Hello,

We sell cleaning appliances to households and want to add a small robot that disinfects rooms by itself. It drives over hard floors and mists a water-based disinfectant to its left and right. People with small children, pets or someone ill at home have asked for it, because wiping everything by hand takes too long.

It should carry 3 litres and spread them in 25 minutes while driving at 0.2 m/s, wetting at least half a metre on each side. It should wipe up what falls on the floor behind it with a washable cloth. The owner must be able to carry the liquid to the tap without carrying the robot, and without dripping on the way.

It has to pass under furniture 170 mm off the floor and turn on the spot between legs 450 mm apart. Empty, it should weigh under 4 kg. It must cross flat door strips and cables up to 4 mm high with a full load, stop at stairs, and bump into furniture without harm to either. Spilt liquid must not reach the electronics.

It charges from our 24 V, 1 A adapter with a 5.5 by 2.1 mm plug. It must also charge on our dock, which touches two contacts under the front, 84 mm apart and 107 mm ahead of the robot's middle, about 10 mm above the floor. The dock sends a 38 kHz infrared beacon.

We plan 20,000 a year, as a middle-priced product. We are plastics moulders who assemble appliances by hand on a short line with electric screwdrivers. The tooling budget has no room for left and right versions where one piece could serve both.

Kind regards

---

**Three litres over a small car**

Three litres in 25 minutes is 120 mL a minute, or 60 mL from each side. The liquid weighs 3 kg. With 3.5 kg of robot under it, the full machine presses on the floor with 6.5 × 9.81 = 64 N, and the empty one with 34 N. So the load nearly doubles, and it must not shift the balance as the tank drains.

I first consider a tank inside the base, because it would keep the robot low. Between floor and deck there are 57 mm, so 3 L take 526 cm² of roughly 710 cm² inside the tub. The rest would be scraps around two wheel bays, battery, pump and caster. A tank of that shape can't be lifted out or cleaned. I put it on top instead, as a separate module under a loose lid. The deck lies at 77 mm, the tank's top at 145.5 mm and the lid's top at 151 mm, which still goes under 170 mm.

The centre of the liquid lies 18 mm behind the robot's middle and the wheel axle 20 mm behind it. Filling therefore loads the drive wheels and hardly changes the caster's load.

In plan, a round body 330 mm across would turn in 370 mm. A rounded square of the same width has about a tenth more area and sweeps 390 mm, since its front corners reach 195 mm from the middle of the axle. Both pass between legs 450 mm apart, so I take the area.

**Making mist from 2 mL a second**

Ultrasonic discs make a fine fog, but a household disc gives around 5 mL a minute. I would need some two dozen, and a fan to carry the fog sideways. Pressure nozzles do it with one pump. A bought 12 V diaphragm pump gives 0.12 L/min at 3 bar. Of that, 0.5 bar opens an anti-drip valve on each side and 2.5 bar is left for the nozzle. The pump's own bypass opens at 3.5 bar, and the hoses are rated for 10.

Each nozzle is turned from brass and plated, with a 0.4 mm orifice. One millilitre a second through 0.126 mm² is 8 m/s, against 22 m/s for an ideal jet at 2.5 bar. That coefficient of 0.36 is plausible for a swirl nozzle. A moulded polypropylene core behind the orifice sets the liquid spinning through two slots 0.35 mm wide. A 0.15 mm mesh in the tank guards them, and it comes out through the 44 mm filler for rinsing.

The tank is two HDPE mouldings, hot-plate welded, with a bar handle across a hand well. Its outlet spigot holds a sprung poppet, which a pin in the robot's socket lifts by 2 mm. Lift the tank and it shuts. With its seat in the tank's floor, the spigot below would have room for 0.6 mL, a dozen drops that could fall on the way to the tap. So the poppet seals at the spigot's mouth, where a tapered plug below its O-ring fills the hole. The hole has 34 mm³ and the plug 27, which leaves 7 mm³ against some 50 for a drop. Whether the film that remains there and on the spigot's outside still drips has to be tested. Four feet keep the spigot clear of the worktop.

**Wheels for 34 N and for 64 N**

On the level, rolling at 3 % of the weight and a cloth dragging at half its 2.6 N need about 3.2 N, or 0.06 N m per wheel. The strip decides the gearing. A 70 mm wheel meets a 4 mm edge at 27.7° from the vertical. With the whole 64 N on the two wheels, each needs 64 × 35 × sin 27.7° / 2 = 520 N mm.

The motor gives 5.5 mN m rated and 13 mN m at its driver's 0.6 A limit. Through 65.2:1 at 72 %, that is 0.26 and 0.6 N m. A worm of the same ratio would be shorter, but at some 45 % efficiency it peaks at 0.38 N m and stalls on the strip. I use three spur stages of module 0.5, 0.6 and 0.8. A brass pinion runs on acetal, acetal on nylon, and nylon on acetal, so no plastic runs on itself. At 0.2 m/s the motor turns at about 3,600 rpm, under its rated 4,500.

The gear case is also the suspension arm. It pivots about the motor's shaft, 57.4 mm from the axle, and drops 22°, which is 21.5 mm at the wheel. A 20.6 N spring on a 33 mm horn gives 20.6 × 33 / 57.4 = 11.8 N at the tyre. With a loaded tank the arm rests on its upper stop and the spring only follows hollows. A dropped wheel works a switch that stops wheels and pump.

The wheel overhangs its bushes. If one wheel takes half the full weight, 32 N, the outer bush carries 32 × 31 / 18 = 55 N. At peak torque in reverse, tooth and driving forces make that √(67² + 34²) = 75 N. The 6 mm axle sees 32 × 13 = 416 N mm there, about 20 MPa.

A caster steadies the front. A roller at the rear runs 4 mm above the floor and catches the robot if a full tank rocks it back.

**What touches the room**

The front half of the rim is a bumper with 3 mm of travel. Two sprung levers hold it out with 2 × 4.3 × 10 / 30 = 2.9 N and work two switches. Its slots are V-shaped, so a knock from the side also becomes a rearward stroke. At 0.2 m/s the full robot carries 0.13 J. The springs take little of that, and the stops take the rest.

Four infrared sensors look down along the front for stairs. Three more look through the bumper's window, each with a receiver for the dock's beacon. The lamps and receivers on these three boards aren't in the model yet.

The mop is a shallow dish on two sprung pegs. It can rise 5 mm, and its ramped rim rides up onto a strip.

**Wet behind, dry in front**

Pump, hoses and socket stay at the rear, and main board and battery at the front. A wall between them reaches almost to the deck, and the looms pass through slots near its top. Rims on tank and deck are open only at the rear corners, so a spill runs into the wet bay and out through spouts in the floor. The boards are varnished against mist, with sockets, key switches and lenses masked. The price of this layout is that main switch, start button and charging jack sit in the rear panel, so their wires cross the wet bay. A spill could reach their contacts there. So once the wires are soldered, a silicone-free MS polymer sealant covers every tag and closes the slots round it, and the liquid sensor's wires are sealed in the same way. Silicone would give off a vapour that leaves an insulating crust on switch contacts and motor brushes. The pump motor is also open round its turning shaft, where sealant can't go. Its rubber sleeve therefore runs on as a closed boot over the motor's end, and the two wires leave through tight holes with sealant round them. These parts are prepared a day before they go into the robot, so that the sealant cures. Whether the motor stays cool enough in its boot over 25 minutes is to be tested.

The battery is four 18650 cells, 14.8 V and 2.6 Ah. Three cells would fall below the motors' 12 V well before they are empty. The pack holds 38 Wh, while 25 minutes at 10 W use 4.2 Wh. It lasts for several tanks.

**Pieces for 20,000 a year**

This volume pays for injection moulds. The shells, chassis and gear cases are PC-ABS with walls mostly of 2 to 3 mm and about a degree of draft. Acetal serves the fork and levers, which rub. The tyres are TPE moulded over ABS hubs. Axles, caster stem and caster pins are headed from stainless wire. The gear cover is symmetrical and fits both arms, and one bumper lever serves both sides when turned over. The gear cases and wheel housings are handed, because horn, spring and switch lie on one side only. One piece can't serve both. With 3.5 mm round its eye, a second horn pointing down would reach 36.5 mm from a pivot 35 mm above the floor, and the spring runs where a housing for both sides would need a second wheel hump. So this drive needs two extra moulds.

**Putting it together by hand**

The caster goes into the chassis from below, and almost everything else from above: sensors, levers, the closed drives, wheel housings, pump and hoses, then the main board. The base shell closes it, and the upper shell keeps the bumper captive. The nozzle holders are fitted from inside the empty tank well and the nozzles are screwed in from outside. The bottom cover with the mop follows, then the battery under its own door with two screws, and at the end cloth, tank and lid. Lid, tank, filter and cloth come off without tools.

**Against the brief**

- 3 L: not shown. I estimate 3.01 L to the tank's ceiling, so there is no reserve; to be measured on the first mouldings. The tank should grow by a few millimetres before that: each adds 0.05 L, and there are 19 mm left under the furniture.
- 25 minutes: the battery has ample energy, but the pump's rating only just equals the 120 mL a minute; to be tested with the nozzles, and a stronger pump chosen if it takes longer.
- Half a metre each side: to be tested. If the mist falls short, orifice and swirl core must give coarser drops.
- 0.2 m/s: met, at 55 rpm of the wheel.
- Under 170 mm: met, 151 mm. Turning within 450 mm: met, 390 mm.
- Under 4 kg: met, 3.5 kg.
- 4 mm strips: not shown. With 0.06 N m of drag each wheel needs 0.58 N m, and the peak of 0.6 rests on an assumed efficiency. The gearing must go to about 80:1, which still gives 0.2 m/s within 4,500 rpm, and its teeth be recalculated. The rear roller, itself 4 mm up, touches the strip and rolls over it. But a wheel climbing by its own grip needs a friction of 0.52. To be tested on a wet floor; if it slips, the tyre needs a grippier compound or the wheel a larger diameter. This is no robot for carpets.
- Stairs, bumps, spills and wiping: provided for; to be tested, also with liquid running down the rear panel, where switch and jack are open to the outside.
- Tank without drips: to be tested. The 7 mm³ left round the poppet's plug are a seventh of a drop, but the spigot's outside stays wet.
- Adapter and dock: interfaces met; the jack is a 5.5 by 2.1 mm socket for 24 V, 1 A, charging at 16.8 V × 0.8 A takes 13.4 of the adapter's 24 W, and the contacts stand 84 mm apart, 107 mm forward and 9.7 mm above the floor. Homing on the beacon is to be tested.
- Middle price: not costed.

Two weak spots remain. Below about 0.4 L the suspension springs can push the arms off their upper stops, and I expect the body to rise by up to 1 mm. Weaker springs would prevent it; how much grip they leave in hollows has to be worked out. There is also no emergency stop beyond the main switch, which cuts the battery. Whether that is enough is an open question to the buyer.

design.py (build123d, millimetres) builds the pieces and their assembly, and ends with product, the parts list, where each made piece names the folder of its shop programs. Its other words: bodies: what moves as one, the first standing still; joins: how the copies of a body hold; joints: a tree, each at 0 in the pose drawn; after: joints that move first; holds_by: the pair that keeps a setting, or hand, or load; loose: taken away before the rest moves; lifted: off the floor for this move; stops: copies that meet at the end of a range; couples: gears, screws, belts and cables; followers: pushed along until they touch; rolls: how it runs on the floor; springs: their two ends; cables: drawn only; order: each copy with the way it comes from, and how far; show: about six seconds of the product at work; along: threaded on before the wire is fixed; carries: the load of its use; yearly: how many are made in a year; spec: the ratings, loads, sizes and flows of such a product; drives: what moves each axis; tools: tool points with their payload. Part 1 of 4:

FILE: design.py
"""Household disinfection robot: a two-wheel floor robot that mists 3 L of liquid to both sides. It drives toward +y."""

import functools
import math

from build123d import *


DRAFT = 1  # walls and bosses
RIB_DRAFT = 0.6  # ribs, bores and deep cores
WALL = 2.5
RIB = 1.6  # at the root of a low rib
BOSS, PILOT, CLEAR = 6.5, 2.35, 3.3  # for 2.9 tapping screws
SMALL_BOSS, SMALL_PILOT, SMALL_CLEAR = 5, 1.8, 2.5  # for 2.2 tapping screws
SEAT_LAND = 2.9  # the length of a moulded press seat that has no draft
SIDES = (-1, 1)  # left, right

# Outlines in plan: half width, radius of the sides, then (half length, radius of the end, corner radius) in front and behind
BASE = (165, 520, (165, 520, 124), (165, 520, 124))
MODULE = (141, 285, (107, 200, 87), (143, 290, 84))

# Base shell and bumper
SKIRT_Z, RIM_Z = 24, 81
SKIRT_DRAFT = 2
SKIRT_WALL, BUMPER_WALL = 3, 2.4
RIM_ROUND = 4
RIM_INSET = 15.5  # the rim's inner edge
SEAM_REAR, SEAM_FRONT = 6, 10  # the gap between shell and bumper
DECK_Z, DECK_T, DECK_INSET = 77, 3, 19
DECK_UNDER = DECK_Z - DECK_T
DECK_RIB_H = 5
DECK_RIBS_X, DECK_RIBS_Y = (-73, -42, 42, 73), (-130, -84, -40, 4, 48, 92)
GRILLE_HALF, GRILLE_Z0, GRILLE_Z1, GRILLE_DEPTH, GRILLE_CORNER, GRILLE_BLEND = 119, 33, 71, 1.6, 3, 1.2
VENT_D, VENT_X0, VENT_PITCH_X, VENT_COLUMNS, VENT_Z0, VENT_PITCH_Z, VENT_ROWS = 2.2, 34.5, 2.75, 29, 40, 5.75, 5
WINDOW_Y, WINDOW_Z0, WINDOW_Z1, WINDOW_CORNER = 50, 33, 57, 4
GATE_TAB_Y, GATE_TAB_W, GATE_TAB_T = 158, 9, 1.8  # the window's gate stands on a tab behind the bumper's wall
STRIP_Y, STRIP_Z0, STRIP_Z1, STRIP_H = 49, 62, 69, 1.3
BUMPER_TRAVEL, BUMPER_SWAY = 3, 1.6  # rearward, and to either side on the way
LIP_Z0, LIP_T, LIP_INSET = 77.1, 1.6, 26  # the bumper's lip slides between deck and upper shell
GUIDE_D, GUIDES = 6, [(s * x, y) for x, y in ((70, 119), (114, 88)) for s in SIDES]
MULLIONS = (19, 30, 65, 77)  # bearings of the ribs behind the window, from +x

# Upper shell and lid
FOOT_INSET, FOOT_Z, FLARE = 19, 81.5, 6
SHELL_DRAFT, SHELL_OUTSET = 1.5, 1  # the wall's foot stands outside the lid's outline
HEIGHT, LID_T = 151, 3
SHELL_TOP = HEIGHT - LID_T
TAB_W, TAB_OUT, TAB_Y = 10, 1.5, 1
DISC_D, DISC_Y, DISC_Z = 17.5, 6, (98, 126)
DISC_T, DISC_HOLE = 1.4, 13.5  # each window is bonded on a ledge, from outside
NOZZLE_ANGLE, NOZZLE_Z, NOZZLE_D, NOZZLE_H, ORIFICE = 12.3, 137, 10, 3.5, 0.4  # the angle is taken on the side's arc
NOZZLE_THREAD, NOZZLE_SHANK, NOZZLE_BORE, NOZZLE_LAND = 5, 9, 2.5, 0.8  # M5
SWIRL_D, SWIRL_SLOT, SWIRL_DEPTH, SWIRL_FLATS, SWIRL_LAND = 1.2, 0.35, 0.25, 1.8, 2.4  # each nozzle mists 60 ml/min at 2.5 bar
CONE_Z = NOZZLE_H - NOZZLE_LAND - NOZZLE_BORE / 2 * math.tan(math.radians(31))  # where the drill's point begins
NOZZLE_RELIEF_D, NOZZLE_RELIEF_W = 3.9, 1.5
NOZZLE_SEAT_D, NOZZLE_SEAT_H = 12, 0.4
NOZZLE_HOLE = (9.8, 9.2)  # oval, so that a slide along x forms it
WELL_D, WELLS = 6.2, [(s * x, y) for x, y in ((86, 74), (118, -83)) for s in SIDES]  # screw wells under the lid
SHELF_X, SHELF_Y0, SHELF_Y1, SHELF_T = 113, -90, -34, 3
MAGNET_D, MAGNET_T, LID_MAGNETS = 6, 1.5, [(s * 127, -41) for s in SIDES]
DISPLAY_Y, DISPLAY_L, DISPLAY_W, DISPLAY_Z = 123.5, 108, 20, 70.4  # the display board under the front of the foot
KERB_Y, KERB_L, KERB_W, KERB_Z = DISPLAY_Y - 1, DISPLAY_L + 2 + 2 * RIB, DISPLAY_W + 4 + 2 * RIB, FOOT_Z - WALL - 0.1  # keeps liquid out of the deck's opening for that board and its plug
DISPLAY_SCREW_X, OLED_PINS_X, RECEIVER_X = 49, 17.5, 23.5
KEY_X, KEY_D, KEY_TRAVEL, KEY_STEM_Z = 37, 9, 0.45, 5.2  # over tact switches 5 high, whose click ends the stroke
KEY_SKIRT_Z = 1  # the skirt meets the board only beyond the stroke of the lowest switch
GLASS_L, GLASS_W, GLASS_T = 56, 14, 1
FOIL_T, FOIL_W, FOIL_FREE_D = 0.15, 19, 14  # seals keys and glass; it flexes over a recess round each key

# Tank
TANK_INSET, TANK_SEAM, TANK_WALL = 4.4, 143, 2.5
TANK_FLOOR, TANK_TOP = DECK_Z + TANK_WALL, TANK_SEAM + TANK_WALL
FILLER_D, NECK_H = 44, 8  # the filler lies over the outlet, so that the filter comes out through it
NECK_VENT_W = 8  # four slots in the neck, below the cap's seal, let the air out until the tank is full
BREATHER = (0, 40)
REED, REED_EAR = (-22, -18), 11  # the reed switch under the deck
TANK_MAGNET = (REED[0] - 5, REED[1], DECK_Z + 0.8)  # over one end of the reed: over its middle it would not close
GRIP_Y, GRIP_L, GRIP_W, GRIP_DEPTH, GRIP_ROUND = -18, 88, 58, 25, 20  # a well for four fingers, over the centre of the liquid
HANDLE_W, HANDLE_H, HANDLE_T, HANDLE_TAB = 18, 9, 2, 12  # the bar across that well
TANK_FEET, TANK_FOOT_D, TANK_FOOT_Z = [(s * x, y) for x, y in ((54, 76), (86, -106)) for s in SIDES], 10, 66.5  # it stands level on these, its spigot clear
TRAY_H, SPILL_LIP_H = 6, 2  # rims on the deck and on the tank
SPILL_X0, SPILL_X1, SPILL_Y = 76, 100, -98  # both rims are open at the rear corners, over two drains in the deck
BAFFLES_Y, BAFFLE_H, BAFFLE_L = (-62, 22), 22, 170
SPIGOT_D, SPIGOT_BORE, SPIGOT_Z, SEAT_D, SEAT_T = 14, 11, 68, 6, 1.2  # the poppet's seat is a thin floor at the spigot's mouth
POPPET_LIFT, POPPET_HEAD_D, POPPET_HEAD_T, POPPET_H = 2, 9, 2, 12.3  # its stem reaches up to the valve spring
POPPET_FOOT = SPIGOT_Z + POPPET_LIFT  # shut, its foot lies flush with the spigot's mouth
CAGE_D, CAGE_H, CAGE_WALL, CAGE_FLANGE = 18, 19, 1.5, 23
FILTER_D, FILTER_MESH_H, FILTER_H = 26, 13, 52
SOCKET_EAR_R, SOCKET_TURN, SOCKET_EAR_Z, SOCKET_FLOOR, SOCKET_BARB_X = 19, 40, 62.5, 57, 4

# Liquid lines
TUBE_D, TUBE_BORE, TUBE_BEND = 6, 4, 12
BARB_D, BARB_BORE, BARB_L = 4.4, 2.4, 8
NOZZLE_CENTRE = MODULE[0] - MODULE[1]
NOZZLE_WALL_R = MODULE[1] + SHELL_OUTSET - (NOZZLE_Z - FOOT_Z) * math.tan(math.radians(SHELL_DRAFT))
HOLDER_D, HOLDER_L, HOLDER_BARB, HOLDER_DROP = 9, 16, 11.5, 7  # measured from the nozzle's shoulder
HOLDER_BORE, HOLDER_BORE_L, HOLDER_TAP_L = 4.2, 13.5, 10.4  # tapped M5
GLAND_D, GLAND_H = 7.4, 0.75  # O-ring 5 x 1 under the nozzle's head, squeezed 25 % whatever the wall
HOLDER_EAR, HOLDER_EAR_Z = (-9, 7.5), 144  # a screw through the shelf holds and clocks the holder
HOLDER_R = NOZZLE_WALL_R + NOZZLE_SEAT_H  # its nose passes the wall and meets the nozzle's shoulder
RISER_X = NOZZLE_CENTRE + (HOLDER_R - HOLDER_BARB) * math.cos(math.radians(NOZZLE_ANGLE))
LINE_Y = -(HOLDER_R - HOLDER_BARB) * math.sin(math.radians(NOZZLE_ANGLE))
LINE_Z, TEE_X, TEE_HALF, VALVE_X, VALVE_D, VALVE_HALF = 62, -44, 5, 76, 9, 8
RISER_HOLE = 14  # in the deck, with a funnel below
PORT_GAP, SUCTION_BEND = 16, 14
PUMP_X, PUMP_Y, PUMP_Z = -22, LINE_Y - PORT_GAP / 2, 37  # the middle of the pump head's face
PUMP_HEAD, PUMP_HEAD_L, PUMP_MOTOR_L = 32, 32, 40
SLEEVE_D, SLEEVE_BORE, SLEEVE_L, BOOT_L = 32, 27, 32, 45.5  # the sleeve runs on as a boot over the motor's tags
CLAMP_X, CLAMP_W, CLAMP_EAR = 29, 14, 23
OUTLET_Y = PUMP_Y - PORT_GAP / 2 - 2 * SUCTION_BEND
SOCKET_POSTS = [(s * SOCKET_EAR_R * math.cos(math.radians(SOCKET_TURN)), OUTLET_Y + s * SOCKET_EAR_R * math.sin(math.radians(SOCKET_TURN))) for s in SIDES]
PROBE_X, PROBE_Z, PROBE_EAR = -27, 31, 10  # liquid sensor on the suction tube
DIVIDER_Y, DIVIDER_Z, DIVIDER_T = -36, DECK_UNDER - DECK_RIB_H - 0.3, 2.8  # wall between the wet bay and the electronics
LANE_Z, LANES = 56.5, {"liquid": (-17, 7), "main switch": (-6, 8), "button": (8, 5), "jack": (17, 5.5), "pump": (52, 9)}  # its slots for the wires: x, width
DRAIN_D, DRAINS = 5, [(-24, -88), (24, -104), (0, -46), (-92, -104), (92, -104)]

# Drive: three spur stages (module, pinion, wheel), 65.2 : 1
STAGES = [(0.5, 12, 46), (0.6, 12, 51), (0.8, 12, 48)]
SHIFT, BACKLASH = 0.3, 0.09  # in modules, for each gear
STATIONS = [sum(m * (a + b) / 2 for m, a, b in STAGES[:k]) for k in range(4)]  # motor, two pins, axle
ARM = STATIONS[3]
WHEEL_D, WHEEL_W, TRACK, AXLE_Y = 70, 18, 236, -20
AXLE_Z, PIVOT_Y = WHEEL_D / 2, AXLE_Y + ARM
WHEEL_OUT = 31  # from the motor's face to the middle of the wheel
ARM_X = TRACK / 2 - WHEEL_OUT
DROP = 22  # degrees that the arm swings down
CASE = [(0, 17.5), (ARM, 23), (ARM + 25.5, 5.5)]  # circles that the gear case wraps
CASE_H, CASE_WALL = 15.5, 2
ARM_SCREW_R = 24.5  # from the axle to the screw behind the wheel
CASE_SCREWS = {(-13, 0): 180, (17, 15): 90, (17, -15): -90, (ARM + ARM_SCREW_R, 0): 0}  # each with the bearing of its nearest wall
GEAR_Z0, GEAR_Z1 = 3.2, 14  # room for the compound gears
GEAR_PIN_D, GEAR_PIN_L, GEAR_PIN_Z, GEAR_BORE = 2, 16, 0.8, 2.15  # the pins are shut in between case and cover
PINION_L, PINION_Z, PINION_BORE, SHAFT_KNURL_D = 6, 3.5, 2.38, 2.42  # reamed 3/32 inch, on the shaft's knurl
FIRST_Z, FIRST_FACE, SECOND_FACE, OUTPUT_FACE = 5, 3, 3.8, 6
COLLAR_D, COLLAR_L, SHOULDER_L, TRUNNION_D, TRUNNION_Z, TRUNNION_L = 33, 8, 4.7, 10, 19.7, 4  # the arm's two journals
HORN_R, HORN_T, HORN_BACK = 33, 3, 3
FINGER_R, FINGER_NOSE, FINGER_T = HORN_R - 1, HORN_BACK + 0.5, 2.4  # the horn's finger ends below the spring's hook, and its nose works the drop switch
BUSH, BUSH_Z = (6, 10, 6), (-3, 15)  # sintered bushes
AXLE_D, AXLE_STEPS = 5.96, (-2.5, 3.5, 14.5, 25, 39.5)
GEAR_SEAT_D, WHEEL_SEAT_D, KNURL = 7, 5.5, 0.08  # reamed bores, and how much larger a knurl is than its bore; knurls are drawn plain
HUB_R, TREAD_R, LUGS = 30, 33.5, 24
MOTOR_D, MOTOR_L, MOTOR_BOSS, MOTOR_SCREW, SHAFT_D, SHAFT_L = 27.7, 37.8, 10, 8, 2.3, 12  # 385 can
ENCODER_Z, ENCODER_PLUG_R = -MOTOR_L - 2.5, 10.5
BAY_X0, BAY_X1, BAY_X2 = ARM_X - 5, ARM_X + 20, ARM_X + 42  # the wheel bay: inboard wall, beside the trunnion, outboard wall
BAY_Y0, BAY_Y1, BAY_Y2 = AXLE_Y - 39, AXLE_Y + 41, PIVOT_Y + 20
BAY_WALL, ROOF_Z, HUMP_R, HUMP_Z = 2.3, AXLE_Z + CASE[1][1], 41, 32.5
ROOF_TOP = ROOF_Z + BAY_WALL
BAY_SCREWS = [(74, -5), (93, 65), (121, 29)]
SPRING_D, SPRING_WIRE, SPRING_L = 8, 1, 70  # suspension spring, from its hook in the horn's eye to its hook behind the post
SPRING_POST_D = 4.6
HORN_STOP = (HORN_BACK + (ROOF_TOP - AXLE_Z) * math.sin(math.radians(DROP))) / math.cos(math.radians(DROP))
SWITCH_PITCH, SWITCH_T, SWITCH_HINGE, SWITCH_REACH, SWITCH_LIFT = 6.5, 5.8, (-5.4, 5.3), 10.8, 12.5  # 13 x 6 microswitch
SWITCH_PILOT, SWITCH_PILOT_L = 1.35, 5  # for a 1.7 tapping screw
DROP_SWITCH = (ARM_X + 12.5, PIVOT_Y - 21.4)

# Chassis and underside
FLOOR_Z0, FLOOR_Z1, TUB_INSET, TUB_Z = 14, 17, 19, 24
TUB_WALL_Z, TUB_SIDE_Y = 37, 50  # the wall's height at the ends; at the sides it reaches the deck
COVER_Z, COVER_WALL, COVER_TOP, COVER_INSET, COVER_LAND = 10, 3, 22.7, 4, 1.2
POST_D, POST_WALL, POST_TOP, POST_STEP = 12, 2, 65, 10  # hollow posts up to the deck
POSTS = [(s * x, y) for x, y in ((64, -22), (88, 90), (108, -98), (58, -120)) for s in SIDES]
POST_SEATS = 2 * [(6.8, CLEAR)] + 6 * [(7.7, 4)]  # recess and hole: the first two locate the deck, the others leave room for shrinkage
COVER_SCREWS = [(s * x, y) for x, y in ((72, 70), (130, 44), (56, 0), (84, -92), (32, -128)) for s in SIDES]
CUP_D, CUP_DEPTH = 6.4, 2.4  # screw heads lie in cups
BATTERY, BATTERY_Y, FOAM_T = (70, 37, 37), 71, 2  # four 18650 cells
POCKET_L, POCKET_W, POCKET_Z = 71.4, 38.2, 50.8
DOOR_SCREW_X, DOOR_L, DOOR_W = 51, 116, 44
NICHE_X, NICHE_W, NICHE_Z = 46, 16, 36  # beside the battery and under its door, for the battery's plug
NICHE_PLUG_X, NICHE_PLUG = 41.5, (4.5, 8, 8, 10)  # section of the panel socket, and its length above and below the flange
CASTER_Y, CASTER_TRAIL, CASTER_D, CASTER_W, CASTER_POCKET_D, CASTER_POCKET_Z = 118, 6, 24, 12, 41, 33
CASTER_PIN, PIN_KNURL_L = (3, 20), 3.2
FORK_D, FORK_Z, FORK_TOP, FORK_PLAY = 36, 25.5, 32, 0.5  # the play is at each side of the wheel
STEM_BUSH, STEM_BOSS_Z, STEM_D, STEM_KNURL_D, STEM_TOP, CLIP_GROOVE = (5, 9, 8), 42, 4.96, 5.2, 44.5, 3.2
ROLLER_Y, ROLLER_Z = -124, 16  # the rear roller runs 4 over the floor, so the caster rises 5 before the wheels lose load
PAD_X, PAD_Y, PAD_Z, PAD_W, PAD_L, PAD_T, PAD_CORNER, PAD_LEG_W, PAD_FOLD = 42, 107, 9.7, 20, 16, 0.5, 1.5, 4, 3.5  # charging pads
IR_W, IR_Y0, IR_Y1, IR_EYE, IR_PLUG_Y = 28, -5, 13, 9, 6.5  # infrared sensor boards
IR_SCREW, IR_PEG = (-9.3, 8.3), (9.3, 8.3)
CLIFFS = [(s * x, y, s * turn) for x, y, turn in ((42, 133, 180), (117, 75, 90)) for s in SIDES]  # drop sensors
HOOD_Z, HOOD_T, HOOD_WALL, HOOD_BORE, HOOD_SEPTUM = 24, 2, 1.6, 4.6, 1.3
HOOD_TOP, HOOD_MOUTH = HOOD_Z + HOOD_T, COVER_Z + 1
TOE = math.degrees(math.atan(IR_EYE / HOOD_TOP))
EYES, EYE_Z = [(0, 130, 0), (-110, 104, 48), (110, 104, -48)], 42  # obstacle sensors, each with a receiver for the dock's beacon
WASHER_D, WASHER_T = 9, 0.8  # ISO 7093 M3
EYE_SCREW_X, EYE_SCREW_SIDES, EYE_CORE_Z = IR_W / 2 + 3.4, (1, 1, -1), 34  # a washer holds each board down in its grooves
LEVER_X, LEVER_Y, LEVER_Z, LEVER_H, LEVER_T, LEVER_L, LEVER_NOSE = 63, 127, 32, 8, 3.4, 30, 7
LEVER_POST_D, LEVER_SPRING_R, LEVER_SPRING = 5.4, 10, (5, 0.45, 13)
LEVER_STOP_R, LEVER_OVERRUN, PUSHER_W = 16, 1, 8  # without the bumper, a lever swings out by this many degrees to its stop
LEVER_SWING, ANVIL_X, ANVIL_T = 6, LEVER_X + LEVER_L - 1.1, 3.2  # after this many degrees a lever's nose lands on a rib beside its switch, which takes the knock
BUMP_SWITCH = (LEVER_X + 22, LEVER_Y - 10.5)
BOARD_L, BOARD_W, BOARD_Y, BOARD_Z, BOARD_T, BOARD_HOLE = 120, 88, 50, 56, 1.6, (54, 38)  # main board
BOARD_POSTS = [(sx * BOARD_HOLE[0], BOARD_Y + sy * BOARD_HOLE[1]) for sx in SIDES for sy in SIDES]
# JST side-entry sockets, PH for signals and motors, XH for supplies: pitch, pins to the board's edge, to the back and to the plug's end, height, width beyond the pins
SERIES = {"PH": (2, 6.5, 1.3, 9, 5, 3.9), "XH": (2.5, 9.5, 2.3, 12, 7, 4.9)}
# Sockets of the main board: series, ways, edge, place along that edge. No plug that carries power fits a socket of another kind of load.
SOCKETS = {
    "left motor": ("PH", 6, "rear", -38), "reed": ("PH", 2, "rear", -25), "liquid": ("PH", 3, "rear", -16), "main switch": ("XH", 3, "rear", -5),
    "button": ("PH", 2, "rear", 5), "jack": ("XH", 2, "rear", 14), "pump": ("PH", 4, "rear", 24), "right motor": ("PH", 6, "rear", 38),
    "left bumper": ("PH", 2, "front", -44), "left front cliff": ("PH", 3, "front", -34), "display": ("PH", 8, "front", -15), "middle eye": ("PH", 5, "front", 2),
    "pads": ("XH", 2, "front", 20), "right front cliff": ("PH", 3, "front", 34), "right bumper": ("PH", 2, "front", 44),
    "left drop": ("PH", 2, "left", -8), "left side cliff": ("PH", 3, "left", 15), "left eye": ("PH", 5, "left", 27),
    "right drop": ("PH", 2, "right", -8), "battery": ("XH", 4, "right", 3), "right side cliff": ("PH", 3, "right", 15), "right eye": ("PH", 5, "right", 27),
}
EMPTY_WAYS = {"main switch": (2,), "pump": (2, 3), "battery": (2,)}
DISPLAY_PLUG = (SOCKETS["display"][3], SERIES["PH"][1] - DISPLAY_W / 2)  # under the display board

# Mop
MOP_Y, MOP_INSET, CLOTH_T, MOP_T, MOP_RIM_Z, MOP_RAMP = -64, 21, 3, 2, 7.5, 6  # a dish whose rim rides over sills and cables
MOP_RISE, MOP_SAG = COVER_Z - CLOTH_T - MOP_T, 1  # it floats on two sprung pegs
MOP_LAND_Z, MOP_LEAN = MOP_RIM_Z - 0.8, 58  # the rim's blunt edge, and the lean of its ramp from upright
MOP_PEGS, MOP_PEG_D, MOP_PEG_TOP = [(s * 62, -98) for s in SIDES], 6.5, COVER_Z + COVER_WALL + MOP_SAG
MOP_SPRING, MOP_POCKET_D = (8, 0.5, 14), 10.6
MOP_POCKET_Z = MOP_PEG_TOP + WASHER_T + MOP_SPRING[2]
TAPE, TAPES = (56, 12, 0.6), [(s * x, y) for x, y in ((86, -79), (44, -114)) for s in SIDES]

# Rear panel
PANEL_Y, PANEL_HALF, PANEL_Z1, PANEL_T = -162, 27, 61, 2
ROCKER_X, ROCKER_Z, ROCKER_WELL = -16, 35.5, (13, 17, 6)
ROCKER_CUT, ROCKER_WALL = (8.5, 13.5), 1.5  # the standard cut-out of a 15 x 10.5 rocker
BUTTON_Z, BUTTON_D, BUTTON_BARREL, BUTTON_FLANGE = 42, 17.5, 12, 19.5
STRAP_D, STRAP_W, STRAP_T, STRAP_SCREW = 22.5, 10, 2.6, 13
JACK_X, JACK_Z, JACK_HOLE = 18.5, 35, 8.5
JACK_EAR, JACK_BOSS_L = 8, 6
PANEL_SCREW_X, PANEL_SCREW_Z, PANEL_DEPTH, LUG_T = 20, 54, 16, 2.2
POPPET_HEAD_Z = SPIGOT_Z + SEAT_T + POPPET_LIFT + 1.2  # the poppet's hub keeps its O-ring at 1.2 or more


# ---------------------------------------------------------------- sketches and features


def tan(angle):
    return math.tan(math.radians(angle))


def outline(plan, inset=0):
    """A rounded square of eight tangent arcs, set in by inset."""
    half, side_r, *ends = plan
    side_c, right = Vector(half - side_r, 0), []
    for way, (length, end_r, corner_r) in zip((1, -1), ends):
        end_c = Vector(0, way * (length - end_r))
        span, a, b = (end_c - side_c).length, side_r - corner_r, end_r - corner_r
        along, reach = (end_c - side_c) / span, (span**2 + a**2 - b**2) / (2 * span)
        centre = side_c + along * reach + Vector(-along.Y, along.X) * way * math.sqrt(a**2 - reach**2)
        u, v = (centre - side_c).normalized(), (centre - end_c).normalized()
        right.append([centre + d * (corner_r - inset) for d in (u, (u + v).normalized(), v)])
    flip = lambda points: [Vector(-p.X, p.Y) for p in points]
    front, rear = right
    ring = [rear[0], Vector(half - inset, 0), *front, Vector(0, ends[0][0] - inset), *flip(front[::-1]), Vector(inset - half, 0), *flip(rear), Vector(0, inset - ends[1][0]), *rear[::-1]]
    return Face(Wire([Edge.make_three_point_arc(*ring[k : k + 3]) for k in range(0, 16, 2)]))


def wrap(circles, inset=0):
    """The outline that a band takes round circles (x, radius) in a row."""
    on = lambda x, r, a: Vector(x + (r - inset) * math.cos(a), (r - inset) * math.sin(a))
    turns = [math.pi] + [math.acos((r0 - r1) / (x1 - x0)) for (x0, r0), (x1, r1) in zip(circles, circles[1:])] + [0]
    edges = [Edge.make_three_point_arc(*(on(*circles[k], a) for a in angles)) for k, angles in ((0, (turns[1], math.pi, -turns[1])), (-1, (-turns[-2], 0, turns[-2])))]
    for s in SIDES:
        edges += [Edge.make_line(on(*a, s * t), on(*b, s * t)) for a, b, t in zip(circles, circles[1:], turns[1:])]
        edges += [Edge.make_three_point_arc(*(on(*c, s * a) for a in (t0, (t0 + t1) / 2, t1))) for c, t0, t1 in zip(circles[1:-1], turns[1:], turns[2:])]
    return Face(Wire(edges))


def polygon(points, radius=0):
    face = Face(Wire.make_polygon(points))
    return face.fillet_2d(radius, face.vertices()) if radius else face


def rectangle(x0, x1, y0, y1, radius=0):
    return polygon([(x0, y0), (x1, y0), (x1, y1), (x0, y1)], radius)


def drafted(face, z0, z1, angle=DRAFT):
    """Extrudes an outline from z0 up or down to z1; its sides lean in by angle."""
    solid = Solid.extrude(face.translate((0, 0, z0)), (0, 0, z1 - z0))
    sides = [f for f in solid.faces() if abs(f.normal_at().Z) < 0.01]
    return solid.draft(sides, Plane((0, 0, z0), z_dir=(0, 0, z1 - z0)), angle) if angle else solid


def block(x0, x1, y0, y1, z0, z1, angle=RIB_DRAFT, radius=0):
    return drafted(rectangle(*sorted((x0, x1)), *sorted((y0, y1)), radius), z0, z1, angle)


def pad(x, y, length, width, z0, z1, angle=RIB_DRAFT, radius=0):
    return block(x - length / 2, x + length / 2, y - width / 2, y + width / 2, z0, z1, angle, radius)


def peg(x, y, d, z0, z1, angle=DRAFT):
    """A round boss or hole, d across at z0 and narrower toward z1."""
    plane, high = Plane((x, y, z0), x_dir=(1, 0, 0), z_dir=(0, 0, z1 - z0)), abs(z1 - z0)
    return Solid.make_cone(d / 2, d / 2 - high * tan(angle), high, plane) if angle else Solid.make_cylinder(d / 2, high, plane)


def rod(start, way, d, length):
    return Solid.make_cylinder(d / 2, length, Plane(start, z_dir=way))


def pilot(x, y, z0, z1, d=PILOT, angle=RIB_DRAFT):
    """A hole for a tapping screw that enters at z0, with its lead-in."""
    return peg(x, y, d, z0, z1, angle) + peg(x, y, d + 0.8, z0, z0 + math.copysign(0.7, z1 - z0), 35)


def press_seat(x, y, z0, z1, d):
    """A bore that enters at z0 and tapers to a parallel land of d at its far end."""
    land = z1 + math.copysign(SEAT_LAND, z0 - z1)
    return pilot(x, y, z0, land, d + 2 * abs(land - z0) * tan(RIB_DRAFT)) + peg(x, y, d, land, z1, 0)


def turned(*points):
    """Revolves a section of (radius, z) about the z axis."""
    return Solid.revolve(polygon([(r, 0, z) for r, z in points]), 360, Axis.Z)


def stepped(z0, *steps, bore=0):
    """A round body from z0 up, by (diameter, end) of each step."""
    starts = [z0] + [z for _, z in steps]
    return turned((bore / 2, z0), *(p for (d, z), start in zip(steps, starts) for p in ((d / 2, start), (d / 2, z))), (bore / 2, starts[-1]))


def barb(start, way):
    """A hose tail for the 6 x 4 tube."""
    r = BARB_D / 2
    return Plane(start, z_dir=way) * turned((0, -1), (r - 0.1, -1), (r - 0.1, BARB_L - 3), (r, BARB_L - 3), (r - 0.3, BARB_L), (0, BARB_L))


def teeth(module, count, shift):
    """Involute teeth of 20 degrees. A pinion has a tooth on +x, a wheel a gap on -x."""
    involute = lambda a: math.tan(a) - a
    base, tip, root = module * count / 2 * math.cos(math.radians(20)), module * (count / 2 + 1 + shift), module * (count / 2 - 1.25 + shift)
    half = lambda r: (math.pi / 2 + 2 * shift * tan(20) - BACKLASH) / count + involute(math.radians(20)) - involute(math.acos(min(base / r, 1)))
    flank = [max(base, root), (max(base, root) + tip) / 2, tip]
    on = lambda r, a: Vector(r * math.cos(a), r * math.sin(a))
    pitch, edges = 2 * math.pi / count, []
    for k in range(count):
        a = k * pitch + (0 if shift > 0 else math.pi + pitch / 2)
        for s in SIDES:
            edges.append(Edge.make_three_point_arc(*(on(r, a + s * half(r)) for r in flank)))
            if root < base:
                edges.append(Edge.make_line(on(root, a + s * half(root)), on(base, a + s * half(base))))
        edges.append(Edge.make_three_point_arc(on(tip, a - half(tip)), on(tip, a), on(tip, a + half(tip))))
        edges.append(Edge.make_three_point_arc(on(root, a + half(root)), on(root, a + pitch / 2), on(root, a + pitch - half(root))))
    return Face(Wire(edges))


def pinion_teeth(stage):
    return teeth(STAGES[stage][0], STAGES[stage][1], SHIFT)


def wheel_teeth(stage):
    return teeth(STAGES[stage][0], STAGES[stage][2], -SHIFT)


def rounded_top(solid, radius):
    return solid.fillet(radius, solid.faces().sort_by(Axis.Z)[-1].edges())


def skirt(inset=0, z0=SKIRT_Z, z1=RIM_Z):
    """The base's leaning side, or a surface parallel to it."""
    return drafted(outline(BASE, inset + (z0 - SKIRT_Z) * tan(SKIRT_DRAFT)), z0, z1, SKIRT_DRAFT)


def base_skin():
    return rounded_top(skirt(), RIM_ROUND)


def base_room(wall):
    return rounded_top(skirt(wall, SKIRT_Z - 1, RIM_Z - WALL), RIM_ROUND - WALL)


def band(y, z0, z1, corner):
    """A band with round ends that runs from y round the front."""
    return Plane.YZ * block(y, 200, z0, z1, -200, 200, 0, corner)


def module_wall(inset=0, z0=FOOT_Z, z1=SHELL_TOP):
    """The upper shell's leaning side, or a surface parallel to it."""
    return drafted(outline(MODULE, inset - SHELL_OUTSET + (z0 - FOOT_Z) * tan(SHELL_DRAFT)), z0, z1, SHELL_DRAFT)


def flared(inset, z0, z1):
    """The upper shell's wall, flaring into its foot; with inset, the room inside."""
    foot_z = FOOT_Z - inset
    body = block(-200, 200, -200, 200, z0, foot_z, 0) + module_wall(inset, foot_z - 1, z1)
    root = [e for e in body.edges().filter_by(GeomType.CIRCLE) if abs(e.center().Z - foot_z) < 0.01]
    return body.fillet(FLARE + inset, root).intersect(drafted(outline(BASE, FOOT_INSET + inset * 0.8), z0, z1 + 1)).solid()


def nozzle_place(side, radius=HOLDER_R):
    """On a nozzle's axis: z points out of the wall, y up."""
    out = Vector(side * math.cos(math.radians(NOZZLE_ANGLE)), -math.sin(math.radians(NOZZLE_ANGLE)), 0)
    return Plane(Vector(side * NOZZLE_CENTRE, 0, NOZZLE_Z) + out * radius, x_dir=Vector(0, 0, 1).cross(out), z_dir=out).location


def holder_place(side):
    """On a nozzle's shoulder: x points out of the wall, z up."""
    return Plane(nozzle_place(side).position, x_dir=Plane(nozzle_place(side)).z_dir, z_dir=(0, 0, 1)).location


def holder_screws():
    return [tuple((holder_place(s) * Pos(*HOLDER_EAR)).position)[:2] for s in SIDES]


def disc_place(z):
    """On the left wall at a level window: z points out of the wall."""
    r, turn = MODULE[1] + SHELL_OUTSET - (z - FOOT_Z) * tan(SHELL_DRAFT), math.asin(DISC_Y / MODULE[1])
    out = Vector(-math.cos(turn), math.sin(turn), 0)
    return Plane(Vector(-NOZZLE_CENTRE, 0, z) + out * r, x_dir=Vector(0, 0, 1).cross(out), z_dir=out + Vector(0, 0, tan(SHELL_DRAFT))).location


@functools.cache
def tank_outline(inset=0):
    """The tank's plan at its seam: it keeps clear of the nozzles and screw wells."""
    with BuildSketch() as plan:
        add(outline(MODULE, TANK_INSET + inset))
        for s in SIDES:
            add(rectangle(*sorted((s * (SHELF_X - 2.5 - inset), s * 200)), -150, SHELF_Y1 + 1.5 + inset, 6 + inset), mode=Mode.SUBTRACT)
        with Locations(*WELLS[:2]):
            Circle(11 + inset, mode=Mode.SUBTRACT)
        offset(amount=inset - 7)
        offset(amount=7 - inset)  # rounds the outer corners
    return plan.face()


def spillways(z0, z1):
    return [block(s * SPILL_X0, s * SPILL_X1, SPILL_Y, -BASE[0], z0, z1, DRAFT, 3) for s in SIDES]


def bay_outline(outset=0):
    """The right wheel bay in plan."""
    x0, x1, x2, y0, y1, y2 = BAY_X0 - outset, BAY_X1 + outset, BAY_X2 + outset, BAY_Y0 - outset, BAY_Y1 + outset, BAY_Y2 + outset
    face = polygon([(x0, y0), (x2, y0), (x2, y1), (x1, y1), (x1, y2), (x0, y2)])
    return face.fillet_2d(1.5 + outset, [v for v in face.vertices() if (v - Vector(x1, y1)).center().length > 0.01])


def both(shape):
    """A feature of the right side, with its mirror image."""
    return [shape, shape.mirror(Plane.YZ)]


def placed(x, y, turn, z=0):
    return Location((x, y, z), (0, 0, turn))


# ---------------------------------------------------------------- the outside


def make_lid():
    with BuildPart() as lid:
        add(rounded_top(drafted(outline(MODULE), SHELL_TOP, HEIGHT), 0.8))
        add([pad(s * (MODULE[0] - 2), TAB_Y, 4 + 2 * TAB_OUT, TAB_W, SHELL_TOP, HEIGHT - 0.6, DRAFT, 1) for s in SIDES])  # finger tabs
        add([peg(x, y, WELL_D + 0.6, SHELL_TOP, SHELL_TOP - 4, 4) for x, y in WELLS])  # pegs that find the screw wells
        add([peg(x, y, WELL_D - 2.6, SHELL_TOP - 4, SHELL_TOP) for x, y in WELLS], mode=Mode.SUBTRACT)
        add([peg(x, y, MAGNET_D + 0.1, SHELL_TOP, SHELL_TOP + MAGNET_T, 0) for x, y in LID_MAGNETS], mode=Mode.SUBTRACT)
    return lid.part


def well_bores():
    top_d = WELL_D + 2 * (SHELL_TOP - TANK_FLOOR) * tan(RIB_DRAFT)
    return [peg(x, y, top_d, SHELL_TOP, TANK_FLOOR, RIB_DRAFT) for x, y in WELLS]


def make_upper_shell():
    shelf_z, foot_under, mid_wall = SHELL_TOP - SHELF_T, FOOT_Z - WALL, nozzle_place(1, NOZZLE_WALL_R - 1.1).position
    shelves = both(block(SHELF_X, 150, SHELF_Y0, SHELF_Y1, SHELL_TOP, shelf_z, DRAFT, 4)) + [peg(x * 1.03, y * 1.06, 19, SHELL_TOP, shelf_z) for x, y in WELLS[:2]]
    with BuildPart() as shell:
        add(flared(0, DECK_Z, SHELL_TOP))
        add(flared(WALL, DECK_Z - 1, SHELL_TOP + 1).cut(*shelves), mode=Mode.SUBTRACT)
        add(block(-200, 200, SEAM_REAR - 1, 200, DECK_Z - 1, foot_under, 5), mode=Mode.SUBTRACT)  # room for the bumper's lip
        add([peg(x, y, WELL_D + 5, SHELL_TOP, DECK_Z, RIB_DRAFT) for x, y in WELLS])
        add(well_bores() + [peg(x, y, CLEAR, DECK_Z, TANK_FLOOR, 0) for x, y in WELLS], mode=Mode.SUBTRACT)
        add([peg(x, y, MAGNET_D + 0.1, SHELL_TOP, SHELL_TOP - MAGNET_T, 0) for x, y in LID_MAGNETS], mode=Mode.SUBTRACT)
        add([peg(x, y, 8, shelf_z, HOLDER_EAR_Z) for x, y in holder_screws()])
        add([Pos(x, y) * stepped(HOLDER_EAR_Z, (SMALL_CLEAR + 0.3, SHELL_TOP - 2), (5, SHELL_TOP)) for x, y in holder_screws()], mode=Mode.SUBTRACT)
        add([nozzle_place(s) * peg(0, 0, NOZZLE_SEAT_D, -1.5, 0, 0) for s in SIDES])
        add(both(Plane.YZ.offset(mid_wall.X) * pad(mid_wall.Y, NOZZLE_Z, *NOZZLE_HOLE, -4, 4, 0, NOZZLE_HOLE[1] / 2 - 0.05)), mode=Mode.SUBTRACT)
        add([disc_place(z) * stepped(-4, (DISC_HOLE + 0.1, -DISC_T), (DISC_D + 0.1, 1)) for z in DISC_Z], mode=Mode.SUBTRACT)
        # display and keys
        add(pad(0, DISPLAY_Y, GLASS_L + 0.2, GLASS_W + 0.2, FOOT_Z, FOOT_Z - GLASS_T, 0, 3.1), mode=Mode.SUBTRACT)
        add(pad(0, DISPLAY_Y, GLASS_L - 3, GLASS_W - 4, FOOT_Z, foot_under, 0, 1), mode=Mode.SUBTRACT)
        add([Pos(s * KEY_X, DISPLAY_Y) * stepped(foot_under, (KEY_D + 0.4, FOOT_Z - 0.7), (FOIL_FREE_D, FOOT_Z)) for s in SIDES], mode=Mode.SUBTRACT)
        add([peg(s * DISPLAY_SCREW_X, DISPLAY_Y, SMALL_BOSS + 0.3, foot_under, DISPLAY_Z + BOARD_T) for s in SIDES])
        add([pilot(s * DISPLAY_SCREW_X, DISPLAY_Y, DISPLAY_Z + BOARD_T, foot_under + 0.5, SMALL_PILOT) for s in SIDES], mode=Mode.SUBTRACT)
    return shell.part


def make_level_window():
    with BuildPart() as window:
        add(stepped(-DISC_T - 0.6, (DISC_HOLE, -DISC_T), (DISC_D, 0)))
    return window.part


def make_nozzle():
    r, thread_r, relief_r = NOZZLE_D / 2, NOZZLE_THREAD / 2, NOZZLE_RELIEF_D / 2
    with BuildPart() as nozzle:
        add(turned((0, NOZZLE_H), (r - 0.3, NOZZLE_H), (r, NOZZLE_H - 0.3), (r, 0), (relief_r, 0), (relief_r, -NOZZLE_RELIEF_W), (thread_r, -NOZZLE_RELIEF_W), (thread_r, 0.5 - NOZZLE_SHANK), (thread_r - 0.5, -NOZZLE_SHANK), (0, -NOZZLE_SHANK)))
        add(turned((0, NOZZLE_H - NOZZLE_LAND), (NOZZLE_BORE / 2, CONE_Z), (NOZZLE_BORE / 2, -NOZZLE_SHANK), (0, -NOZZLE_SHANK)), mode=Mode.SUBTRACT)
        add(peg(0, 0, ORIFICE, 0, NOZZLE_H, 0), mode=Mode.SUBTRACT)
    return nozzle.part


def make_swirl_core():  # liquid runs along two flats and spins into the chamber through two slots
    r, land_z, tail, floor = NOZZLE_BORE / 2 + 0.04, CONE_Z - SWIRL_LAND, -NOZZLE_SHANK - 0.5, CONE_Z - SWIRL_DEPTH
    with BuildPart() as core:
        add(turned((0, land_z), (r, land_z), (r, CONE_Z - 0.04 * tan(31)), (0, NOZZLE_H - NOZZLE_LAND)))
        add(peg(0, 0, NOZZLE_BORE - 0.05, land_z, tail, RIB_DRAFT))
        add(pad(0, 0, SWIRL_FLATS, 4, land_z, NOZZLE_H, 0) + pad(0, 0, SWIRL_FLATS, 4, land_z, tail), mode=Mode.INTERSECT)
        add(peg(0, 0, SWIRL_D, floor, NOZZLE_H, 0), mode=Mode.SUBTRACT)
        add([block(0, s * 2, s * SWIRL_D / 2, s * (SWIRL_D / 2 - SWIRL_SLOT), floor, NOZZLE_H, 0) for s in SIDES], mode=Mode.SUBTRACT)
    return core.part


def make_nozzle_holder(tapped=True):
    """An elbow whose nose lies on x = 0 and whose hose tail points down"""
    ear_x, ear_y = HOLDER_EAR
    ear_z, inward = HOLDER_EAR_Z - NOZZLE_Z, (-1, 0, 0)
    with BuildPart() as holder:
        add(rod((0, 0, 0), inward, HOLDER_D, HOLDER_L))
        add(Part() + [pad(0, 0, 2 * HOLDER_L, 2 * HOLDER_D, 0, s * HOLDER_D, 2) for s in SIDES], mode=Mode.INTERSECT)  # draft on the blind end
        add([peg(-HOLDER_BARB, 0, 6.4, 0, -HOLDER_DROP), barb((-HOLDER_BARB, 0, -HOLDER_DROP), (0, 0, -1))])
        add([peg(ear_x, ear_y, SMALL_BOSS + 0.3, 0, z) for z in (ear_z, -3)] + [pad(ear_x, ear_y / 2, 2.4, ear_y, 0, z) for z in (3, -3)])
        add([rod((0, 0, 0), inward, GLAND_D, GLAND_H), holder_bore(), pilot(ear_x, ear_y, ear_z, -3, SMALL_PILOT)], mode=Mode.SUBTRACT)
        add(peg(-HOLDER_BARB, 0, BARB_BORE, -HOLDER_DROP - BARB_L, 0, RIB_DRAFT), mode=Mode.SUBTRACT)
        if tapped:
            add([rod((0, 0, 0), inward, NOZZLE_THREAD, HOLDER_TAP_L), rod((0, 0, 0), inward, HOLDER_BORE, HOLDER_BORE_L)], mode=Mode.SUBTRACT)
    return holder.part


def holder_bore():
    """As cored, before it is drilled and tapped."""
    return Rot(0, -90, 0) * peg(0, 0, HOLDER_BORE - 0.1, 0, HOLDER_BORE_L, RIB_DRAFT)


def vent_places():
    """(x, z) of the grilles' holes: columns of five and four in turn."""
    return [(s * (VENT_X0 + c * VENT_PITCH_X), VENT_Z0 + (r + c % 2 / 2) * VENT_PITCH_Z) for s in SIDES for c in range(VENT_COLUMNS) for r in range(VENT_ROWS - c % 2)]


def foot_cups():
    """Blind hollows in the deck for the tank's front feet."""
    return [peg(x, y, TANK_FOOT_D + 3, DECK_Z, TANK_FOOT_Z - 0.5) for x, y in TANK_FEET[:2]]

def make_base_shell():
    rib_z, boss_z = DECK_UNDER - DECK_RIB_H, POST_TOP - 1
    rear = block(-200, 200, -200, SEAM_REAR, SKIRT_Z - 1, RIM_Z + 1)
    lug_y, lean = PANEL_Y + PANEL_DEPTH, (DECK_UNDER - PANEL_SCREW_Z) * tan(RIB_DRAFT)
    lug = block(PANEL_SCREW_X - 5, PANEL_HALF, lug_y - lean, lug_y + LUG_T + lean, DECK_UNDER, PANEL_SCREW_Z - 4) + block(PANEL_HALF - 2, PANEL_HALF, lug_y, lug_y + 11, DECK_UNDER, PANEL_SCREW_Z - 4)
    with BuildPart() as shell:
        add(base_skin())
        add(base_room(SKIRT_WALL), mode=Mode.SUBTRACT)
        add(drafted(outline(BASE, RIM_INSET - WALL), RIM_Z - 1, DECK_UNDER))  # the recess that takes the upper shell
        add(drafted(outline(BASE, RIM_INSET), RIM_Z + 1, DECK_Z), mode=Mode.SUBTRACT)
        add(rear, mode=Mode.INTERSECT)
        add(drafted(outline(BASE, DECK_INSET), DECK_UNDER, DECK_Z, 0))
        add((Plane.XZ * block(-GRILLE_HALF, GRILLE_HALF, GRILLE_Z0, GRILLE_Z1, 100, 200, 0, GRILLE_CORNER)) - skirt(GRILLE_DEPTH), mode=Mode.SUBTRACT)
        skin = skirt().shell()
        fillet([e for e in shell.edges(Select.LAST) if GRILLE_Z0 - 0.1 < (e @ 0.5).Z < GRILLE_Z1 + 0.1 and skin.distance_to(e @ 0.5) < 0.01 and skin.distance_to(e @ 0.1) < 0.01], GRILLE_BLEND)
        add(block(-PANEL_HALF, PANEL_HALF, -170, -150, SKIRT_Z - 1, PANEL_Z1, 0), mode=Mode.SUBTRACT)
        # on and under the deck
        add(drafted(tank_outline(-RIB), DECK_Z, DECK_Z + TRAY_H) - drafted(tank_outline(-0.1), DECK_Z + TRAY_H, DECK_Z))
        add(both(pad(LEVER_X + LEVER_L, LEVER_Y + LEVER_NOSE, PUSHER_W + 2 * BUMPER_SWAY + 1, 2 * BUMPER_TRAVEL + 2, DECK_Z, DECK_UNDER, 0, 1)), mode=Mode.SUBTRACT)  # room for the bumper's pushers
        add([gap & drafted(outline(MODULE, 2), DECK_Z + TRAY_H, DECK_UNDER, 0) for gap in spillways(DECK_Z + TRAY_H, DECK_UNDER)], mode=Mode.SUBTRACT)
        add([pad(x, (DECK_RIBS_Y[0] + DECK_RIBS_Y[-1]) / 2, RIB, DECK_RIBS_Y[-1] - DECK_RIBS_Y[0] + RIB, DECK_UNDER, rib_z) for x in DECK_RIBS_X])
        add([pad(0, y, 2 * DECK_RIBS_X[-1], RIB, DECK_UNDER, rib_z) for y in DECK_RIBS_Y])
        add(pad(0, DECK_RIBS_Y[2], 2 * DECK_RIBS_X[-1] + 4, RIB + 0.3, DECK_UNDER, LANE_Z + 3.5))  # laps over the dividing wall
        add([peg(x, y, TANK_FOOT_D + 7, DECK_UNDER, TANK_FOOT_Z - 2.5) for x, y in TANK_FEET[:2]])
        add(foot_cups(), mode=Mode.SUBTRACT)
        blind = [(x, y, boss_z, BOSS, PILOT) for x, y in POSTS] + [(REED[0] + REED_EAR, REED[1], DECK_UNDER - 6, SMALL_BOSS, SMALL_PILOT)]
        add([peg(x, y, boss + 0.3, DECK_UNDER, z) for x, y, z, boss, _ in blind] + [peg(x, y, BOSS, DECK_UNDER, rib_z - 1) for x, y in WELLS])
        add([pilot(x, y, z, DECK_UNDER + 0.7, d) for x, y, z, _, d in blind] + [pilot(x, y, DECK_Z, rib_z - 1) for x, y in WELLS], mode=Mode.SUBTRACT)
        add(both(lug - rod((PANEL_SCREW_X, lug_y - 1, PANEL_SCREW_Z), (0, 1, 0), CLEAR, 5) - pad(PANEL_SCREW_X, lug_y + 1, CLEAR, 6, PANEL_SCREW_Z, PANEL_SCREW_Z - 5, 0)))  # for the rear panel
        add(both(pad(VALVE_X - 3, LINE_Y, RIB + 0.4, VALVE_D, DECK_UNDER, LINE_Z + VALVE_D / 2 + 0.1)))  # keeps each anti-drip valve in its fork
        add([peg(x, y, GUIDE_D, DECK_Z, FOOT_Z - WALL, 0) - peg(x, y, GUIDE_D - 3, FOOT_Z, DECK_Z, 0) for x, y in GUIDES])
        add([peg(0, OUTLET_Y, SPIGOT_D + 1.4, DECK_Z, DECK_UNDER, 2), peg(0, OUTLET_Y, SPIGOT_D + 4, DECK_Z, DECK_Z - 1.5, 45)], mode=Mode.SUBTRACT)
        add([Pos(s * RISER_X, LINE_Y) * turned((0, DECK_UNDER), (RISER_HOLE / 2 + 2, DECK_UNDER), (RISER_HOLE / 2, DECK_UNDER + 2), (RISER_HOLE / 2, DECK_Z), (0, DECK_Z)) for s in SIDES], mode=Mode.SUBTRACT)
        add(pad(0, KERB_Y, KERB_L, KERB_W, DECK_Z, KERB_Z, DRAFT, 1 + RIB))
        add(pad(0, KERB_Y, KERB_L - 2 * RIB, KERB_W - 2 * RIB, KERB_Z, DECK_UNDER, DRAFT, 1), mode=Mode.SUBTRACT)
        shell.part = shell.part.cut(*[rod((x, -125, z), (0, -1, 0), VENT_D, 45) for x, z in vent_places()])
    return shell.part


def window_band(play=0):
    return band(WINDOW_Y + play, WINDOW_Z0 + play, WINDOW_Z1 - play, WINDOW_CORNER - play)


def make_bumper():
    room, top = base_room(BUMPER_WALL), RIM_Z - 1
    ribs = [Rot(0, 0, a) * block(150, 190, -1.4, 1.4, top, SKIRT_Z, 0.55) - skirt(8, SKIRT_Z - 1) for bearing in MULLIONS for a in (bearing, 180 - bearing)]
    nose_x, face_y, low = LEVER_X + LEVER_L, LEVER_Y + LEVER_NOSE - (top - LEVER_Z - 1) * tan(0.55), SKIRT_Z + 2
    ramp = Plane.YZ * drafted(polygon([(face_y, low), (face_y + 1.5, low), (face_y, low + 3)]), 0, 200, 0)  # leads the pusher over the lever's nose
    pushers = both(block(nose_x - 1.4, nose_x + 1.4, face_y, 170, top, low, 0.55) + block(nose_x - PUSHER_W / 2, nose_x + PUSHER_W / 2, face_y, face_y + 2.8, top, low, 0.55) - ramp)
    with BuildPart() as bumper:
        add(base_skin())
        strip = (skirt(-STRIP_H) & band(STRIP_Y, STRIP_Z0, STRIP_Z1, 3)).solid()  # rubbing strip
        crown = skirt(-STRIP_H).shell()
        add(strip.fillet(STRIP_H - 0.2, [e for e in strip.edges() if crown.distance_to(e @ 0.5) < 0.01 and band(STRIP_Y, STRIP_Z0, STRIP_Z1, 3).shell().distance_to(e @ 0.5) < 0.01]))
        add(room.cut(*ribs, *pushers), mode=Mode.SUBTRACT)
        add(window_band() - room, mode=Mode.SUBTRACT)
        add(drafted(outline(BASE, RIM_INSET - 2), top, LIP_Z0))
        add(drafted(outline(BASE, RIM_INSET), RIM_Z + 1, LIP_Z0 + LIP_T), mode=Mode.SUBTRACT)
        tongues = [block(x - 9, x + 9, y - 8, 150, LIP_Z0 - 1, RIM_Z, 0, 4) for x, y in GUIDES]
        add(drafted(outline(BASE, LIP_INSET), LIP_Z0 - 1, RIM_Z, 0).cut(*tongues), mode=Mode.SUBTRACT)
        with BuildSketch(Plane.XY.offset(LIP_Z0)):
            add(outline(MODULE, TANK_INSET - RIB - BUMPER_SWAY - 0.7))  # clears the tray's rim
            with Locations((0, KERB_Y)):  # clears the kerb
                RectangleRounded(KERB_L + 2 * BUMPER_SWAY + 0.6, KERB_W + 2 * BUMPER_TRAVEL + 0.6, 2)
            for guides, play in ((GUIDES[:2], 0.02), (GUIDES[2:], 0.4)):  # V-shaped slots centre the bumper, and turn a knock from the side into a rearward stroke
                for x, y in guides:
                    sway, r = BUMPER_SWAY, GUIDE_D / 2 + play
                    add(Face(Wire.make_polygon([(x, y), (x + sway, y + BUMPER_TRAVEL), (x - sway, y + BUMPER_TRAVEL)]).offset_2d(r)))
        extrude(amount=LIP_T, mode=Mode.SUBTRACT)
        add(block(-200, 200, SEAM_FRONT, 200, SKIRT_Z - 1, RIM_Z + 1), mode=Mode.INTERSECT)
    return bumper.part


def make_bumper_window():
    with BuildPart() as window:
        add(skirt(0.05))
        add(skirt(BUMPER_WALL - 0.05, SKIRT_Z - 1, RIM_Z + 1), mode=Mode.SUBTRACT)
        add(pad(0, GATE_TAB_Y, GATE_TAB_W, GATE_TAB_W, WINDOW_Z1 - GATE_TAB_T, WINDOW_Z1, 0, 0.8))
        add(window_band(0.1), mode=Mode.INTERSECT)
    return window.part


def make_rear_panel():
    """Lies face up: x and y are the product's x and z, and z points out of the robot."""
    well_w, well_h, well_d = ROCKER_WELL
    edge, top, back = PANEL_HALF - 0.15, PANEL_Z1 - 0.15, -PANEL_T
    strap = [(0, BUTTON_Z + s * STRAP_SCREW) for s in SIDES]
    with BuildPart() as panel:
        add(block(-edge, edge, SKIRT_Z, top, back, 0, 0))
        add([block(s * edge, s * (edge - 1.6), SKIRT_Z + 2, top - 2, back, -PANEL_DEPTH) for s in SIDES])
        add(block(0.5 - edge, ROCKER_X + well_w / 2 + 1.6, ROCKER_Z - well_h / 2 - 1.6, ROCKER_Z + well_h / 2 + 1.6, back, -well_d - ROCKER_WALL, DRAFT))
        add(pad(ROCKER_X, ROCKER_Z, well_w, well_h, 0, -well_d, DRAFT, 2), mode=Mode.SUBTRACT)
        add([pad(ROCKER_X, ROCKER_Z, well_w + 1.2, well_h + 1.2, 0, -0.8, 45, 2.6), peg(JACK_X, JACK_Z, JACK_HOLE + 1.2, 0, -0.8, 45)], mode=Mode.SUBTRACT)  # bevelled mouths
        add(pad(ROCKER_X, ROCKER_Z, *ROCKER_CUT, -well_d, -well_d - 2, 0), mode=Mode.SUBTRACT)
        add([peg(0, BUTTON_Z, BUTTON_BARREL + 0.2, 0, back, 0), peg(JACK_X, JACK_Z, JACK_HOLE, 0, back, 0)], mode=Mode.SUBTRACT)
        add([peg(s * PANEL_SCREW_X, PANEL_SCREW_Z, BOSS, back, -PANEL_DEPTH) for s in SIDES] + [peg(x, y, BOSS, back, -8) for x, y in strap])
        add([peg(JACK_X, JACK_Z + s * JACK_EAR, SMALL_BOSS, back, back - JACK_BOSS_L) for s in SIDES])
        add([pilot(s * PANEL_SCREW_X, PANEL_SCREW_Z, -PANEL_DEPTH, back) for s in SIDES] + [pilot(x, y, 0, -8) for x, y in strap], mode=Mode.SUBTRACT)
        add([pilot(JACK_X, JACK_Z + s * JACK_EAR, back - JACK_BOSS_L, back + 0.6, SMALL_PILOT) for s in SIDES], mode=Mode.SUBTRACT)
    return panel.part


def make_button_strap():
    with BuildPart() as strap:
        with BuildSketch():
            Circle(STRAP_D / 2)
            SlotCenterToCenter(2 * STRAP_SCREW, STRAP_W, rotation=90)
            Circle(BUTTON_D / 2 + 0.25, mode=Mode.SUBTRACT)
            with Locations(*[(0, s * STRAP_SCREW) for s in SIDES]):
                Circle(CLEAR / 2, mode=Mode.SUBTRACT)
        extrude(amount=STRAP_T)
        add(peg(0, 0, BUTTON_FLANGE + 0.2, 0, 1, 0), mode=Mode.SUBTRACT)  # clamps the button's flange
    return strap.part


def make_display_glass():
    with BuildPart() as glass:
        with BuildSketch():
            RectangleRounded(GLASS_L, GLASS_W, 3)
        extrude(amount=GLASS_T)
    return glass.part


def make_key_foil():
    with BuildPart() as foil:
        with BuildSketch():
            RectangleRounded(2 * KEY_X + FOIL_W + 4, FOIL_W, 6)
        extrude(amount=FOIL_T)
    return foil.part


def make_key():  # z = 0 is the board; pressed through the foil, its stem works a tact switch
    flange, r, skirt_r = FOOT_Z - WALL - DISPLAY_Z - BOARD_T, KEY_D / 2, 7.4
    top = flange + WALL
    with BuildPart() as key:
        outside = [(skirt_r, KEY_SKIRT_Z), (skirt_r - 0.15, flange), (r, flange), (r - 0.05, top - 0.7), (1, top), (0, top)]
        inside = [(0, KEY_STEM_Z), (1.2, KEY_STEM_Z), (1.3, top - 1.7), (r - 1.4, top - 1.7), (r - 1.3, flange - 1.3), (skirt_r - 1.3, flange - 1.3), (skirt_r - 1.2, KEY_SKIRT_Z)]
        add(turned(*outside, *inside))
    return key.part


# ---------------------------------------------------------------- tank and liquid path


def tank_baffles():
    return [pad(0, y, BAFFLE_L, RIB + 0.2, TANK_FLOOR, TANK_FLOOR + BAFFLE_H) for y in BAFFLES_Y]


def foot_hollows():
    return [peg(x, y, TANK_FOOT_D - 4.4, TANK_FLOOR, TANK_FOOT_Z + 2.2) for x, y in TANK_FEET]


def make_tank_tub(staked=True):
    """As moulded, a rim stands round the magnet's seat; it is staked over the magnet with heat."""
    x, y, z = TANK_MAGNET
    with BuildPart() as tub:
        add(drafted(tank_outline(), TANK_SEAM, DECK_Z, RIB_DRAFT))
        add(drafted(tank_outline(TANK_WALL), TANK_SEAM, TANK_FLOOR, RIB_DRAFT), mode=Mode.SUBTRACT)
        add(tank_baffles() + [peg(x, y, TANK_FOOT_D, DECK_Z, TANK_FOOT_Z) for x, y in TANK_FEET])
        add(foot_hollows(), mode=Mode.SUBTRACT)
        add([peg(0, OUTLET_Y, SPIGOT_D + 0.1, DECK_Z, SPIGOT_Z, RIB_DRAFT) & (Pos(0, OUTLET_Y) * turned((0, SPIGOT_Z), (SPIGOT_D / 2 - 0.6, SPIGOT_Z), (SPIGOT_D, DECK_Z + 1), (0, DECK_Z + 1)))])
        add([peg(0, OUTLET_Y, SPIGOT_BORE, TANK_FLOOR, SPIGOT_Z + SEAT_T, RIB_DRAFT), peg(0, OUTLET_Y, SEAT_D, SPIGOT_Z + SEAT_T, SPIGOT_Z, 0)], mode=Mode.SUBTRACT)
        add(Pos(0, OUTLET_Y) * stepped(TANK_FLOOR - 0.5, (FILTER_D + 0.4, TANK_FLOOR), bore=CAGE_D - 2 * CAGE_WALL - 0.2), mode=Mode.SUBTRACT)  # locates the strainer and its filter
        add(peg(x, y, MAGNET_D + 7, TANK_FLOOR, TANK_FLOOR + 1.7, 30))
        add(Pos(x, y) * stepped(DECK_Z, (MAGNET_D + 5, z), (MAGNET_D + 0.1, z + MAGNET_T)), mode=Mode.SUBTRACT)
        add(Pos(x, y) * (stepped(z - 0.6, (MAGNET_D + 2.2, z), bore=MAGNET_D - 0.8) if staked else stepped(DECK_Z, (MAGNET_D + 2.2, z), bore=MAGNET_D + 0.1)))
    return tub.part


def grip_well(wall=0):
    """A trough along x with a rounded floor."""
    trough = pad(0, GRIP_Y, GRIP_L + 2 * wall, GRIP_W + 2 * wall, TANK_TOP, TANK_TOP - GRIP_DEPTH - wall, DRAFT)
    return trough.fillet(GRIP_ROUND + wall, trough.faces().sort_by(Axis.Z)[0].edges().filter_by(Axis.X))


def neck_vents():
    r = FILLER_D / 2
    return [placed(0, OUTLET_Y, a) * block(r - 1.5, r + 4, -NECK_VENT_W / 2, NECK_VENT_W / 2, TANK_TOP - NECK_H, TANK_SEAM, 5) for a in range(0, 360, 90)]
